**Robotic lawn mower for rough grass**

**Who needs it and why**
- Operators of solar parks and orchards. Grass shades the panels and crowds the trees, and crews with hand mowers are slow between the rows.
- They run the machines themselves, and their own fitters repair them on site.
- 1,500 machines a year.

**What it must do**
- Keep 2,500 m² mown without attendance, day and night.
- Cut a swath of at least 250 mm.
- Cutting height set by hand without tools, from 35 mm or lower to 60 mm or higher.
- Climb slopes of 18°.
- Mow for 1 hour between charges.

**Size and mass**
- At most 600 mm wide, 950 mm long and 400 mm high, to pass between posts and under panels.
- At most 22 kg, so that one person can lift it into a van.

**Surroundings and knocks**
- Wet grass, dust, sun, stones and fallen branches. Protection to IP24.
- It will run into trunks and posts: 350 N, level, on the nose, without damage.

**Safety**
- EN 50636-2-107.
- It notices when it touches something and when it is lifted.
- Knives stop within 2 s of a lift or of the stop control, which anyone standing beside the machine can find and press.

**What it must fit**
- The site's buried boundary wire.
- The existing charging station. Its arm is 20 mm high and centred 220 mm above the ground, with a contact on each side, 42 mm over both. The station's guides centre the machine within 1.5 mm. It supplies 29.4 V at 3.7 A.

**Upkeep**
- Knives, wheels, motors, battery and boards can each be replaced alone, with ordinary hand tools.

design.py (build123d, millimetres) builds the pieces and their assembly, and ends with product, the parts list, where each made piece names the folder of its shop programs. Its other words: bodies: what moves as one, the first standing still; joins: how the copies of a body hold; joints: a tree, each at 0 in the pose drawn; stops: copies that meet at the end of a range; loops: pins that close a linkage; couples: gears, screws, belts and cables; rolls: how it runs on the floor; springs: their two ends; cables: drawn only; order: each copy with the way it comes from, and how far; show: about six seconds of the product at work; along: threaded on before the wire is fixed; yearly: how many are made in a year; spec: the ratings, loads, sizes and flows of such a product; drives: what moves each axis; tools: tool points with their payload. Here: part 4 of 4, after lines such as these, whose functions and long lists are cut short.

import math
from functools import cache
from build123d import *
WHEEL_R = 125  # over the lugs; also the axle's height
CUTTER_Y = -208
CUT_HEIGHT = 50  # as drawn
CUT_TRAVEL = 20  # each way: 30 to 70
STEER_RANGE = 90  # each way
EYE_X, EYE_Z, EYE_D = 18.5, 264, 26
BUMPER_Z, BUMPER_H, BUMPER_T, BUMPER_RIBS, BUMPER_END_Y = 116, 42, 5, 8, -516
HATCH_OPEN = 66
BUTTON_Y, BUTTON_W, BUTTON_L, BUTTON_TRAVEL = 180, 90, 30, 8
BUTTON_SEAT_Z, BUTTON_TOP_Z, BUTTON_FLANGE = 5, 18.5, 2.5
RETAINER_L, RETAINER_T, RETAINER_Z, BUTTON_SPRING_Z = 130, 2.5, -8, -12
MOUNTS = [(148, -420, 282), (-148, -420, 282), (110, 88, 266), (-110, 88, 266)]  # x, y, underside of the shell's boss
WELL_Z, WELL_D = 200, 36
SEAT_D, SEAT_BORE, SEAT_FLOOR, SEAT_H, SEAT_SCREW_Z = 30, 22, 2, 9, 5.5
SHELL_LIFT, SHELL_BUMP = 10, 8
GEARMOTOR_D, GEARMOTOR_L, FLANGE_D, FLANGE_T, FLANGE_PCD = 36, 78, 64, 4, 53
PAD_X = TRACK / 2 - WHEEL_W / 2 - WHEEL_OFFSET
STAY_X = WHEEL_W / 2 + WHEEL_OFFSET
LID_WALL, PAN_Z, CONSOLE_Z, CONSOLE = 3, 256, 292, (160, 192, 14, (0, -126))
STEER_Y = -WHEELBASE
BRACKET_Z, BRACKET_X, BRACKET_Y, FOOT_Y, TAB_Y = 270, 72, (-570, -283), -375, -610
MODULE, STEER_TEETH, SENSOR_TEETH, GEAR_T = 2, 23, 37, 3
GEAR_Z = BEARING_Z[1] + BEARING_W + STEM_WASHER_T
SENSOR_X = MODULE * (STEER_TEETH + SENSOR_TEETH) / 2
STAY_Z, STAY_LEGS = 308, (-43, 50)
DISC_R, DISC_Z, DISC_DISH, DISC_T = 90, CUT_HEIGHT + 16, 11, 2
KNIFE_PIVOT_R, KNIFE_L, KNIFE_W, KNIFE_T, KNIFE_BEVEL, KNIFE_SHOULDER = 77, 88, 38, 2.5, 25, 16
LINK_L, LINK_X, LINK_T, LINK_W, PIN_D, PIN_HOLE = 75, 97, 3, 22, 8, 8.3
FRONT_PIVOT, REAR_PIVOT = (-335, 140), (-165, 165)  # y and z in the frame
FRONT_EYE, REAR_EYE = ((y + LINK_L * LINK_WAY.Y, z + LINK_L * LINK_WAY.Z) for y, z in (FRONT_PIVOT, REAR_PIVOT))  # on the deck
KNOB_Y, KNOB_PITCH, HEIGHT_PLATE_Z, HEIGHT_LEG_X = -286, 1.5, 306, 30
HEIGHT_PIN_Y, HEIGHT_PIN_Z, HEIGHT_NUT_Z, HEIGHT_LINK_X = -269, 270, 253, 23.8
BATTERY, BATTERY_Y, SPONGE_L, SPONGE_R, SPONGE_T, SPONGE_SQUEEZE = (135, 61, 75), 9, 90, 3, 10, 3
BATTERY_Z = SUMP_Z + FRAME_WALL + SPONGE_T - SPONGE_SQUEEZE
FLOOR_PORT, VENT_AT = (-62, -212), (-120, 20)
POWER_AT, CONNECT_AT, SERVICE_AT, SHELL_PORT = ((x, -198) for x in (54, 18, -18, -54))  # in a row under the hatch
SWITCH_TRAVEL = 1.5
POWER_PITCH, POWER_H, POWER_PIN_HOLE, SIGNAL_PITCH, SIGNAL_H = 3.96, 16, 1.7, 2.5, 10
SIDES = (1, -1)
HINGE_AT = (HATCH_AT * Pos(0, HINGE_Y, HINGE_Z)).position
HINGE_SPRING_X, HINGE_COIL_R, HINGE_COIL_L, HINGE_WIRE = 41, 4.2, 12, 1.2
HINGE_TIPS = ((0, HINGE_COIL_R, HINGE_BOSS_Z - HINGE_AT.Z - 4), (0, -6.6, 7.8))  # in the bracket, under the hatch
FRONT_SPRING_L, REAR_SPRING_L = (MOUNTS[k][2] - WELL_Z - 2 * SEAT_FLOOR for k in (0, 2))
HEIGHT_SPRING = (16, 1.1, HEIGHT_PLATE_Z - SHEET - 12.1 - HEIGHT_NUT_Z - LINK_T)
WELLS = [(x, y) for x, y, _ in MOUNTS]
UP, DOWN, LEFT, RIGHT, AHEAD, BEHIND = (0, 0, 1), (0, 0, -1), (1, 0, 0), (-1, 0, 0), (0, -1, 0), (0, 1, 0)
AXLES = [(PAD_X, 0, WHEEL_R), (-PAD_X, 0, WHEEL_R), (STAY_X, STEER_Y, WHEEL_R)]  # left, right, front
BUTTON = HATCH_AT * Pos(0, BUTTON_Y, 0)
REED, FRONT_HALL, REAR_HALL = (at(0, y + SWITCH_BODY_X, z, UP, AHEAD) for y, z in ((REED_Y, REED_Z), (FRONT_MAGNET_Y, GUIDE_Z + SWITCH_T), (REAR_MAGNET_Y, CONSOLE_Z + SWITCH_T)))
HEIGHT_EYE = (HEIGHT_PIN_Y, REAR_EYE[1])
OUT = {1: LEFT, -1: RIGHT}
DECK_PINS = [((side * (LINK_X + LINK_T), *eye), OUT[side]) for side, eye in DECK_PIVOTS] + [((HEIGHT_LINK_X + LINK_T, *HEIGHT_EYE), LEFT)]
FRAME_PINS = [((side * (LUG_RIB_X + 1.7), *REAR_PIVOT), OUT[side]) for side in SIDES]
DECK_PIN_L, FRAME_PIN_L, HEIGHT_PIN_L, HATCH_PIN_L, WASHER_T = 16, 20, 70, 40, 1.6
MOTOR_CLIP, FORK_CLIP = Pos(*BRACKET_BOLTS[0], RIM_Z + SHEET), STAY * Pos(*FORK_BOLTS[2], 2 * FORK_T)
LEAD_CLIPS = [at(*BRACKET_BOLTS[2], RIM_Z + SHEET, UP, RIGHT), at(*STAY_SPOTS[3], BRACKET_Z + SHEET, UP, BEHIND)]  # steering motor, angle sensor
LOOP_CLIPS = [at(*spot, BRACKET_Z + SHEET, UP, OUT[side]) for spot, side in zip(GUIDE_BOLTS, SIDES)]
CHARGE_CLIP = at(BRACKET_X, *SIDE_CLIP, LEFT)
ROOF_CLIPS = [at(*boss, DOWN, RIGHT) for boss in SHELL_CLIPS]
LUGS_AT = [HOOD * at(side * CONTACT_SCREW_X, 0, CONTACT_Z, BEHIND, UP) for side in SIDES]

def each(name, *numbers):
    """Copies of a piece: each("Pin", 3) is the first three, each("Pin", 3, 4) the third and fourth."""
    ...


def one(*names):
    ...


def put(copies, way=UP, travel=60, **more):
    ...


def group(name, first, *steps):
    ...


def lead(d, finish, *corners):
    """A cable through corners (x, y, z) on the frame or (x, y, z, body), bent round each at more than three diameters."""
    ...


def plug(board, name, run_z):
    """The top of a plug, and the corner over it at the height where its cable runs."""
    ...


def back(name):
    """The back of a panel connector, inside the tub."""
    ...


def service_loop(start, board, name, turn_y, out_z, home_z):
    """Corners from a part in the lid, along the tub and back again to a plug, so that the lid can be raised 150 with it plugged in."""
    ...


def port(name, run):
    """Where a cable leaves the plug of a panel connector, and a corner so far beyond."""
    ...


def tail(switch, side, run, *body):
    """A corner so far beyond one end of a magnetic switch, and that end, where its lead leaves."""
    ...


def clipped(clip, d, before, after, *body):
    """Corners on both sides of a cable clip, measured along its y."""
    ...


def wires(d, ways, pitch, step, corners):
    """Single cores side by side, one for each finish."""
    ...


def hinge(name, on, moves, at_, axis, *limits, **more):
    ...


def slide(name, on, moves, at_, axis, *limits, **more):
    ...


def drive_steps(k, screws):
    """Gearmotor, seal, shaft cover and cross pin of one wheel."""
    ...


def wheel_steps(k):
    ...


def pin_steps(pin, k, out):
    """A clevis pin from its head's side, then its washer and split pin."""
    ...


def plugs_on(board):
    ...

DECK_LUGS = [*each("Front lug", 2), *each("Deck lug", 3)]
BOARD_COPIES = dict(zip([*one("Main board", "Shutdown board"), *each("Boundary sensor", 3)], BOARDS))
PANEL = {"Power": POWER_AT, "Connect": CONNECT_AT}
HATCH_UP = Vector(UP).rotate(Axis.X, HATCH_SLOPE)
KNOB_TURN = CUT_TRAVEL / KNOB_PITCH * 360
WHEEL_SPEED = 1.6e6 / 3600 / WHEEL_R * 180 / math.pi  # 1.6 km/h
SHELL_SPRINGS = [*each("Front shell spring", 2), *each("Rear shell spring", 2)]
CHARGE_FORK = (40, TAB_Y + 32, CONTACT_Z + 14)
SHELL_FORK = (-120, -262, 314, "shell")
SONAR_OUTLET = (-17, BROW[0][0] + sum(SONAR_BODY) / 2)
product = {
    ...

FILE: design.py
    "joins": [
        ["Bumper-1", "Shell-1", "glue"], ["Button magnet-1", "Stop button-1", "glue"], ["Shell magnet-1", "Hinge bracket-1", "glue"], ["Shell magnet-2", "Magnet plate-1", "glue"],
        ["Sponge pad-2", "Battery strap-1", "glue"],
        ["Set pin-1", "Hinge bracket-1", "weld"], ["Fork stem-1", "Front fork-1", "weld"], ["Weld nut-1", "Height bracket-1", "weld"], *([copy, "Deck-1", "weld"] for copy in DECK_LUGS),  # MAG fillets
        # Inserts and contact sleeves are knurled and set hot, the drive pin is m6 in an H7 hole, and the oil seals' rubber rims are 0.3 oversize
        *([copy, "Main frame-1", "press"] for copy in each("Frame insert", 8)), *([copy, "Shell-1", "press"] for copy in each("Shell insert", 7)),
        *([f"Oil seal-{k}", f"Shaft cover-{k}", "press"] for k in (1, 2, 3)), *([copy, "Bearing housing-1", "press"] for copy in each("Bearing outer ring", 2)),
        *([copy, "Contact cover-1", "press"] for copy in each("Contact sleeve", 2)), ["Drive pin-1", "Steering motor shaft-1", "press"],
        *([copy, board, "solder"] for board, name in BOARD_COPIES.items() for copy in plugs_on(name)),  # the socket is soldered, and its plug pulls out
    ],
    "joints": [
        hinge("left wheel", "frame", "left wheel", AXLES[0], LEFT), hinge("right wheel", "frame", "right wheel", AXLES[1], LEFT),
        hinge("steering", "frame", "fork", (0, STEER_Y, BRACKET_Z), UP, -STEER_RANGE, STEER_RANGE),
        hinge("front wheel", "fork", "front wheel", AXLES[2], LEFT),
        hinge("angle sensor", "frame", "sensor gear", (SENSOR_X, STEER_Y, GEAR_Z), UP),
        hinge("knob", "frame", "knob", (0, KNOB_Y, HEIGHT_PLATE_Z), UP, -KNOB_TURN, KNOB_TURN),
        slide("cut height", "frame", "height bracket", (0, KNOB_Y, HEIGHT_NUT_Z), UP, -CUT_TRAVEL, CUT_TRAVEL),
        hinge("height link", "height bracket", "height link", (HEIGHT_LINK_X, HEIGHT_PIN_Y, HEIGHT_PIN_Z), LEFT),
        hinge("link bracket", "frame", "link bracket", (0, *FRONT_PIVOT), LEFT),
        hinge("deck", "link bracket", "deck", (0, *FRONT_EYE), LEFT),
        hinge("left link", "frame", "left link", (LINK_X, *REAR_PIVOT), LEFT), hinge("right link", "frame", "right link", (-LINK_X, *REAR_PIVOT), LEFT),
        hinge("cutter", "deck", "rotor", (0, CUTTER_Y, DISC_Z), UP),
        hinge("first knife", "rotor", "first knife", (KNIFE_PIVOT_R, CUTTER_Y, CUT_HEIGHT), UP, slack=True),
        hinge("second knife", "rotor", "second knife", (-KNIFE_PIVOT_R, CUTTER_Y, CUT_HEIGHT), UP, slack=True),
        # Each spring shaft slides by itself, so that one corner can be lifted; the four move as one here
        slide("shell lift", "frame", "spring shafts", (*WELLS[0], WELL_Z), UP, 0, SHELL_LIFT, holds_by="hand"),
        # The shell floats every level way, on all four springs, which a pointed set screw locks in a cup at each end; only the fore-and-aft way and one spring are named
        slide("shell bump", "spring shafts", "shell", (*WELLS[0], WELL_Z + FRONT_SPRING_L / 2), BEHIND, -SHELL_BUMP, SHELL_BUMP, flexes=SHELL_SPRINGS[0]),
        hinge("hatch", "shell", "hatch", HINGE_AT, LEFT, 0, HATCH_OPEN, holds_by="hand"),  # its springs shut it
        slide("stop button", "hatch", "stop button", BUTTON.position, -HATCH_UP, 0, BUTTON_TRAVEL),
        # The power switch latches and the connect button springs back, each by its own works
        *(slide(f"{name.lower()} button", "frame", f"{name.lower()} button", (*spot, CONSOLE_Z), DOWN, 0, SWITCH_TRAVEL, after={"hatch": 60}, holds_by=one(f"{name} switch", f"{name} button"))
          for name, spot in PANEL.items()),
    ],
    "stops": [
        {"joint": "cut height", "at": CUT_TRAVEL, "between": one("Stop sleeve") + ["Knob nut-2"]}, {"joint": "cut height", "at": -CUT_TRAVEL, "between": one("Weld nut", "Stop nut")},
        {"joint": "shell lift", "at": 0, "between": one("Spring shaft", "Main frame")}, {"joint": "shell lift", "at": SHELL_LIFT, "between": one("Lift washer", "Main frame")},
        {"joint": "shell bump", "at": SHELL_BUMP, "between": one("Set pin", "Cover guide")}, {"joint": "shell bump", "at": -SHELL_BUMP, "between": one("Set pin", "Cover guide")},
        {"joint": "hatch", "at": 0, "between": one("Hatch", "Shell")}, {"joint": "hatch", "at": HATCH_OPEN, "between": one("Hatch", "Shell")},
        {"joint": "stop button", "at": 0, "between": one("Stop button", "Hatch")}, {"joint": "stop button", "at": BUTTON_TRAVEL, "between": one("Stop button", "Button retainer")},
        *({"joint": f"{name.lower()} button", "at": end, "between": one(f"{name} button", f"{name} switch")} for name in PANEL for end in (0, SWITCH_TRAVEL)),
    ],
    "loops": [
        {"between": ["left link", "deck"], "at": [LINK_X, *REAR_EYE], "axis": LEFT},
        {"between": ["right link", "deck"], "at": [-LINK_X, *REAR_EYE], "axis": LEFT},
        {"between": ["height link", "deck"], "at": [HEIGHT_LINK_X, *HEIGHT_EYE], "axis": LEFT},
    ],
    "couples": [
        {"follows": "angle sensor", "drive": "steering", "ratio": -STEER_TEETH / SENSOR_TEETH, "between": one("Sensor gear", "Steering gear")},
        {"follows": "cut height", "drive": "knob", "ratio": -KNOB_PITCH / 360, "between": one("Weld nut", "Knob bolt")},
    ],
    "drives": [
        *({"joint": joint, "by": [f"Gearmotor-{k}", f"Gearmotor shaft-{k}"], "rated": 4, "peak": 9, "speed": round(WHEEL_SPEED)} for k, joint in enumerate(("left wheel", "right wheel", "front wheel"), 1)),
        {"joint": "steering", "by": one("Steering motor", "Steering motor shaft"), "rated": 3.5, "peak": 7, "speed": 60},
        {"joint": "cutter", "by": one("Cutter motor", "Cutter motor shaft"), "rated": 0.29, "peak": 0.6, "speed": 18000},
    ],
    "tools": [{"on": "Knife disc-1", "at": [0, CUTTER_Y, CUT_HEIGHT], "payload_kg": 0}],
    "rolls": {"along": AHEAD, "wheels": [["left wheel", "Wheel-1"], ["right wheel", "Wheel-2"], ["front wheel", "Wheel-3"]]},
    "springs": [
        *({"copy": spring, "from": ["spring shafts", [x, y, WELL_Z + SEAT_FLOOR]], "to": ["shell", [x, y, z - SEAT_FLOOR]]} for spring, (x, y, z) in zip(SHELL_SPRINGS, MOUNTS)),
        {"copy": "Button spring-1", "from": ["hatch", (BUTTON * Pos(0, 0, BUTTON_SPRING_Z)).position], "to": ["stop button", (BUTTON * Pos(0, 0, BUTTON_TOP_Z - 2)).position]},
        {"copy": "Height spring-1", "from": ["height bracket", [0, KNOB_Y, HEIGHT_NUT_Z + LINK_T]], "to": ["knob", [0, KNOB_Y, HEIGHT_NUT_Z + LINK_T + HEIGHT_SPRING[2]]]},
        *({"copy": f"Hatch spring-{k}", "from": ["shell", HINGE_AT + Vector(side * HINGE_SPRING_X, 0, 0) + HINGE_TIPS[0]], "to": ["hatch", HINGE_AT + Vector(side * HINGE_SPRING_X, 0, 0) + HINGE_TIPS[1]]}
          for k, side in enumerate(SIDES, 1)),
    ],
    # Rails
    #   +BATT   25.2 V (21 to 29.4), 18 A peak: battery, through two plug ways and the shutdown board's 20 A fuse; charged at 3.7 A from the two contacts through a 5 A fuse and two diodes
    #   +24V    +BATT behind a 1 A fuse and the power switch, 0.3 A: the 5 V converter, the relay's coil, and 330 ohm that precharge +DRIVE
    #   +DRIVE  +BATT behind the 30 A relay and two plug ways, 6.5 A on a slope, 17.9 A with all five drivers at their peak; the controller reads it, and so finds a welded relay
    #   +5V     converter on the main board, 0.3 A: Hall sensors and ultrasonic unit;  +3V3, 0.15 A: controller, motion sensor, radio, boundary and angle sensors
    # The stop reed lies in the coil's circuit, so the stop button, an open hatch, a lost magnet or a pulled plug cuts the drives without software.
    # A latch then keeps the relay off until the controller, told to restart, gives it a new rising edge.
    # The 330 ohm keep the cutter's bridges awake and two diodes lead their braking current past the open relay into the battery: of the rotor's 165 J, under 2 are left after 2 s
    # Loads and inputs
    #   three wheel gearmotors, 1.1 A, 2.5 A peak: one DRV8313 each with an enable for each phase and a 0.1 ohm shunt, 8-core cables (three phases, Hall sensors) on the motor plugs
    #   cutter motor, 4.4 A, 8 A peak: three DRV8873 bridges, each with its own disable and current mirror, 8-core cable on the floor connector
    #   steering motor, 0.6 A, limited to 2.4 A: DRV8871, 2-core cable;  angle sensor: ADC input, 3-core cable
    #   ultrasonic unit (timer input) and stop reed (shutdown board): one 6-core harness on the shell, unplugged through the hatch before the shell comes off
    #   three boundary sensors: ADC inputs, two 3-core cables and a ribbon
    #   two shell sensors: controller pins, 3-core cables; either one stops wheels and knives, and if it is still off after backing away, the shell is lifted
    #   connect switch, USB socket: controller pins, one lead each;  power switch: shutdown board
    "cables": [
        lead(5, "red rubber", (56, BATTERY_Y, BATTERY_Z + BATTERY[2]), (56, BATTERY_Y, 205), (150, BATTERY_Y, 205), (150, -25, 231), *plug("shutdown", "battery", 231)[::-1]),
        *wires(2.2, ("red rubber", "red rubber", "orange rubber", *["black rubber"] * 3), POWER_PITCH, BEHIND, [*plug("shutdown", "drives", 221.5), *plug("main", "supply", 221.5)[::-1]]),
        lead(2.5, "grey rubber", *plug("shutdown", "link", 217), *plug("main", "link", 217)[::-1]),
        *(lead(5, "black rubber", (side * (PAD_X - GEARMOTOR_L), 0, WHEEL_R), (side * 82, 0, WHEEL_R), (side * 82, 0, 231), *plug("main", name, 231)[::-1])
          for side, name in ((1, "left motor"), (-1, "right motor"))),
        lead(4.4, "black rubber", *plug("main", "cutter", 229), (*FLOOR_PORT, 229), back("cutter")),
        lead(5, "black rubber", *port("cutter", 62), (0, -122, 120, "deck"), (0, CUTTER_Y + 38, 120, "deck")),
        lead(4, "black rubber", *service_loop(back("front motor"), "main", "front motor", -88, 232, 228)),
        # The bow between the two clips is 60 longer than full right lock asks for
        lead(5, "black rubber", *port("front motor", 30), *clipped(MOTOR_CLIP, 5, 30, -60), (115, -455, 243), (162, -482, 238), (140, -538, 237), *clipped(FORK_CLIP, 5, 21.5, -18, "fork"),
             (95, STEER_Y + 6, 178, "fork"), (150, STEER_Y, 161, "fork"), (150, STEER_Y, WHEEL_R, "fork"), (STAY_X + GEARMOTOR_L, STEER_Y, WHEEL_R, "fork")),
        lead(3, "black rubber", *service_loop(back("steering"), "main", "steering", -70, 231, 231)),
        lead(4, "black rubber", *port("steering", 30), *clipped(LEAD_CLIPS[0], 4, -30, 30), (-88, -412, STAY_Z + 16.5), (-15.8, -420, STAY_Z + 16.5)),
        lead(2, "grey rubber", *service_loop(back("angle"), "main", "angle", -45, 241, 227)),
        lead(4, "grey rubber", *port("angle", 30), (-112, -330, 272), *clipped(LEAD_CLIPS[1], 4, 160, -45), (95, STEER_Y + 12, STAY_Z + 8), (SENSOR_X + 12, STEER_Y + 5, STAY_Z + 8)),
        lead(3.5, "red rubber", *service_loop(back("charge"), "shutdown", "charge", -100, 230, 226)),
        lead(4, "red rubber", *port("charge", 30), (112, -340, 275), (100, -420, 262), *clipped(CHARGE_CLIP, 4, 35, -80), CHARGE_FORK),
        *(lead(2, finish, CHARGE_FORK, *(tuple((lug * Pos(6.5, 0, z)).position) for z in (run, 9))) for lug, run, finish in zip(LUGS_AT, (19, 26), ("red rubber", "black rubber"))),
        # The shell's harness hangs in a bow under the hatch, for the shell's float
        lead(2.5, "grey rubber", *service_loop(back("shell"), "main", "sonar", -55, 252, 224)),
        lead(2.5, "orange rubber", *service_loop(back("shell"), "shutdown", "stop", -124, 256, 226)),
        lead(5, "grey rubber", *port("shell", 18), (-70, -278, 296), (-105, -262, 296), SHELL_FORK),
        lead(4, "grey rubber", SHELL_FORK, *clipped(ROOF_CLIPS[1], 4, 25, -40, "shell"), (-100, -440, 320, "shell"), *clipped(ROOF_CLIPS[0], 4, 35, -22, "shell"),
             (SONAR_OUTLET[0], -595, 294, "shell"), (*SONAR_OUTLET, 294, "shell"), (*SONAR_OUTLET, EYE_Z + (EYE_D + 1) / 2, "shell")),
        lead(4, "orange rubber", SHELL_FORK, *clipped(ROOF_CLIPS[2], 4, -25, 50, "shell"), *tail(REED, -1, 70, "shell")),
        lead(3, "orange rubber", *service_loop(back("front shell"), "main", "front shell", -75, 237, 220)),
        lead(3.5, "orange rubber", *port("front shell", 95), (-84, -285, 272), (-74, -328, 284), *tail(FRONT_HALL, -1, 35)),
        lead(3, "orange rubber", *service_loop(back("rear shell"), "main", "rear shell", -135, 237, 228)),
        lead(3.5, "orange rubber", *port("rear shell", 25), *tail(REAR_HALL, 1, 78)),
        *(lead(3.5, "grey rubber", *service_loop(back(f"{name} loop"), "main", f"{name} loop", turn_y, 236, home_z)) for name, turn_y, home_z in (("left", -50, 226), ("right", -25, 221))),
        *(lead(5, "grey rubber", *port(f"{name} loop", 45), (side * 112, -255, 290), (side * 58, -305, 286), *clipped(clip, 5, side * 30, side * -20), (side * 82, -425, 290), (side * 84, -490, 290), *plug(name, "coil", 290)[::-1])
          for name, side, clip in zip(("left", "right"), SIDES, LOOP_CLIPS)),
        *wires(1.2, ["grey rubber"] * 3, SIGNAL_PITCH, LEFT, service_loop(plug("rear", "coil", 0)[0], "main", "rear loop", -150, 226, 214)),
        lead(2.5, "red rubber", *service_loop((*POWER_AT, CONSOLE_Z - 26), "shutdown", "power", -118, 243, 222.5)),
        lead(2.5, "grey rubber", *service_loop((*CONNECT_AT, CONSOLE_Z - 26), "main", "connect", -88, 252, 224)),
        lead(3, "grey rubber", *service_loop((*SERVICE_AT, CONSOLE_Z - 22), "main", "service", -36, 236, 218)),
    ],
    "order": [
        {"put": one("Main frame")},
        put(each("Frame insert", 4), LEFT), put(each("Frame insert", 5, 8), RIGHT), group("floor port", "Panel connector-10", put("Port O-ring-10")), put("@floor port", DOWN), put("Port nut-11"),
        *drive_steps(1, each("Rear motor screw", 4)), *drive_steps(2, each("Rear motor screw", 5, 8)),
        group("fork", "Front fork-1", put("Fork stem-1"),
              group("front drive", "Motor stay-1", *drive_steps(3, each("Front motor screw", 4)),
                    group("motor case", "Motor case-1", put("Case O-ring-1", RIGHT), put("Grommet-1", LEFT)), put("@motor case", LEFT, 100), put(each("Case screw", 4), RIGHT)),
              put("@front drive", DOWN, 100), put(each("Fork bolt", 3), RIGHT), put("Fork clip-1", LEFT), put(each("Fork nut", 3), LEFT), *wheel_steps(3), put("Stem washer-1")),
        group("bearings", "Bearing housing-1", put(one("Bearing outer ring", "Bearing inner ring"), DOWN), put("Bearing spacer-1"), put(["Bearing outer ring-2", "Bearing inner ring-2"])),
        group("steering head", "Steering stay-1", put(one("Steering motor", "Steering motor shaft")), put("Drive pin-1", AHEAD, 24), put(each("Steering motor screw", 4), DOWN),
              put(one("Angle sensor", "Angle sensor shaft")), put(each("Angle sensor screw", 2), DOWN), put(each("Angle sensor nut", 2)), put("Sensor gear-1", DOWN), put("Sensor gear washer-1", DOWN), put("Sensor gear nut-1", DOWN)),
        group("contacts", "Contact cover-1", put(each("Contact sleeve", 2), BEHIND), put(each("Charging contact", 2), AHEAD), put(each("Contact screw", 2), AHEAD), put(each("Ring terminal", 2), BEHIND), put(each("Contact nut", 2), BEHIND)),
        *(group(board, board, put(plugs_on(name), DOWN if name == "rear" else UP)) for board, name in BOARD_COPIES.items()),
        *(step for k in (1, 2) for step in (
            group(f"holder {k}", f"Sensor holder-{k}", put(f"Sensor grommet-{k}")),
            group(f"sensor case {k}", f"Sensor case-{k}", put(f"@Boundary sensor-{k}"), put(each("Sensor screw", 2 * k - 1, 2 * k)), put(f"Sensor O-ring-{k}")))),
        group("steering", "Steering bracket-1", {"put": ["Clip screw-1"], "path": [[-16, 0, 0], [0, 0, -40]]}, put("Side clip-1", LEFT), put("Clip nut-1", LEFT),
              *(step for k, side in enumerate(SIDES, 1) for step in (
                  put(f"@holder {k}", OUT[side]), put(each("Holder screw", 2 * k - 1, 2 * k), OUT[side]), {"put": each("Holder nut", 2 * k - 1, 2 * k), "path": [[-side * 12, 0, 0], [0, 0, -40]]},
                  put(f"@sensor case {k}", DOWN), put(each("Sensor case screw", 2 * k - 1, 2 * k)))),
              put("@bearings"), put(each("Housing screw", 4), DOWN), put("@contacts", AHEAD), put(each("Contact cover screw", 4), AHEAD),
              put(each("Stay bolt", 6), DOWN), put("Cover guide-1"), put(each("Loop clip", 2)), put(each("Stay nut", 5, 6)), put("Shell sensor-1"), put(each("Proximity screw", 2)),
              put("@fork", DOWN, 80), put("Stem washer-2"), put("Steering gear-1"), put("Stem nut-1"), put("@steering head"), put("Lead clip-2"), put(each("Stay nut", 4))),
        put(each("Bracket spacer", 4)), {"put": ["@steering"], "path": [[0, 0, 1], [0, -300, 0]]}, put(one("Motor clip", "Lead clip")), put(each("Bracket bolt", 4)), put(each("Bracket washer", 4), DOWN), put(each("Bracket nut", 4), DOWN),
        put("Sponge pad-1", UP, 160), put("Battery-1", UP, 160), group("strap", "Battery strap-1", put("Sponge pad-2", DOWN)), put("@strap", UP, 80), put(each("Strap screw", 2)),
        put("@Main board-1"), put(each("Main board screw", 6)), put("@Shutdown board-1"), put(each("Small board screw", 4)),
        group("lid", "Frame lid-1", put([*each("Port O-ring", 9), "Port O-ring-11", *each("Panel O-ring", 3)]), put([*each("Panel connector", 9), *one("Vent", "Service socket")]), *(put(one(f"{name} switch", f"{name} button")) for name in PANEL),
              put([*each("Port nut", 10), *each("Panel nut", 3)], DOWN), put("@Boundary sensor-3", DOWN), put(each("Small board screw", 5, 6), DOWN),
              put("Shell sensor-2"), put(each("Proximity screw", 3, 4))),
        put("Gasket-1"), put("@lid"), put(each("Lid screw", 24)),
        group("disc", "Knife disc-1", put(each("Knife", 2), DOWN), put(each("Knife bolt", 2), DOWN), put(each("Knife washer", 2)), put(each("Knife nut", 2))),
        group("deck", "Deck-1", put(DECK_LUGS), put(one("Cutter motor", "Cutter motor shaft")), put("Cutter boss-1", DOWN), put("Boss set screw-1", LEFT, 20), put("Cutter cover-1", DOWN),
              put(each("Cutter washer", 4), DOWN), put(each("Cutter spring washer", 4), DOWN), put(each("Cutter screw", 4), DOWN), put("@disc", DOWN), put(each("Disc bolt", 3), DOWN),
              put(each("Link washer", 5)), put([*one("Link bracket", "Height link"), *each("Rear link", 2)]),
              *(step for k, (_, out) in enumerate(DECK_PINS, 1) for step in pin_steps(f"Deck pin-{k}", k, out))),
        put("@deck", DOWN, 200), put("Link pin-1", LEFT, 240), put("Pin washer-9", LEFT), put("Pin washer-10", RIGHT), put(each("Split pin", 9, 10), AHEAD, 24),
        *(step for k, (_, out) in enumerate(FRAME_PINS, 1) for step in pin_steps(f"Frame pin-{k}", 5 + k, out)),
        group("height nut", "Height bracket-1", put("Weld nut-1", DOWN)),
        group("adjuster", "Height plate-1", put("Knob washer-1"), put("Knob bolt-1", UP, 110), put("Knob washer-2", DOWN, 100), put("Knob nut-1", DOWN, 100), put("Knob nut-2", DOWN, 100),
              put("Stop sleeve-1", DOWN, 100), put("Height spring-1", DOWN, 100), put("@height nut", DOWN, 80), put("Stop nut-1", DOWN)),
        put("@adjuster", UP, 110), put(each("Height plate screw", 4), UP, 110), *pin_steps("Height pin-1", 8, RIGHT),
        *wheel_steps(1), *wheel_steps(2),
        group("button", "Stop button-1", put("Button magnet-1", -HATCH_UP)),
        group("hatch", "Hatch-1", put("@button", -HATCH_UP), put("Button spring-1", -HATCH_UP), put("Button retainer-1", -HATCH_UP), put(each("Retainer screw", 2), -HATCH_UP)),
        group("magnets", "Magnet plate-1", put("Shell magnet-2", DOWN)),
        group("shell", "Shell-1", put(each("Shell insert", 7), DOWN, 260), put("Bumper-1", AHEAD, 240),
              group("hinge", "Hinge bracket-1", put("Set pin-1", DOWN), put("Shell magnet-1", DOWN), put(each("Hatch spring", 2))), put("@hinge", DOWN, 260), put(each("Hinge screw", 3), DOWN, 260), put("@hatch", HATCH_UP),
              *({"put": [f"Hatch pin-{k}"], "path": [[-side * (HATCH_PIN_L + 2), 0, 0], [0, 24, -6], [0, 0, -260]]} for k, side in enumerate(SIDES, 1)),
              *({"put": [f"Hatch washer-{k}"], "path": [[side * 8, 0, 0], [0, 0, -260]]} for k, side in enumerate(SIDES, 1)), put(each("Hatch split pin", 2), DOWN, 260),
              {"put": one("Ultrasonic unit"), "path": [[0, 0, -0.1], [0, 26, 0], [0, 0, -220]]}, put(each("Sonar screw", 2), DOWN, 220), put("@magnets", DOWN, 240), put(each("Magnet plate screw", 2), DOWN, 240),
              put("Stop reed switch-1", DOWN, 260), put(each("Reed screw", 2), DOWN, 260), put(each("Shell clip", 3), DOWN, 260), put(each("Shell clip screw", 3), DOWN, 260),
              put(each("Spring seat", 4), DOWN, 260), put(each("Seat washer", 4), DOWN, 240), put(each("Seat screw", 4), DOWN, 260),
              put(SHELL_SPRINGS, DOWN, 240), put(each("Spring shaft", 4), DOWN, 160),
              *({"put": [f"Cup set screw-{k}"], "path": [[-math.copysign(12, x), 0, 0], [0, 0, -240]]} for k, (x, _) in enumerate(2 * WELLS, 1))),
        put("@shell", UP, 300), put(each("Lift washer", 4), DOWN, 100),
        *({"put": [f"Lift clip-{k}"], "path": [[math.copysign(18, x), 0, 0], [0, 0, -100]]} for k, (x, _) in enumerate(WELLS, 1)),
    ],
    "show": [
        {"move": {"hatch": 60}, "seconds": 0.6},
        {"move": {"knob": 0.6 * KNOB_TURN, "power button": SWITCH_TRAVEL}, "seconds": 1},
        {"move": {"hatch": 0}, "seconds": 0.5},
        {"move": {"cutter": 1800, "roll": 500}, "seconds": 1.6, "steady": True},
        {"move": {"shell bump": SHELL_BUMP, "cutter": 2160}, "seconds": 0.3},
        {"move": {"shell bump": 0, "roll": 300, "cutter": 2880}, "seconds": 0.7},
        {"move": {"steering": 70, "cutter": 3600}, "seconds": 0.8},
        {"move": {"steering": -45, "cutter": 4320}, "seconds": 0.9},
        {"move": {"steering": 0, "stop button": BUTTON_TRAVEL}, "seconds": 0.6},
    ],
    "spec": {
        "size": [515, 845, 360], "grams": 19500, "volts": 25.2, "watts": 120, "ip": 24, "run_hours": 1,
        "work": [{"drive": "knob", "by": "hand", "out": "cut height", "travel": 2 * CUT_TRAVEL, "newtons": 45}],
        # A knock at full speed, and the drag of the angle sensor, which is all that the steering gears carry
        "loads": [{"on": "Bumper-1", "newtons": 350, "way": BEHIND, "at": [0, -721, BUMPER_Z + BUMPER_H / 2]}, {"joint": "angle sensor", "newton_metres": 0.05}],
    },
}
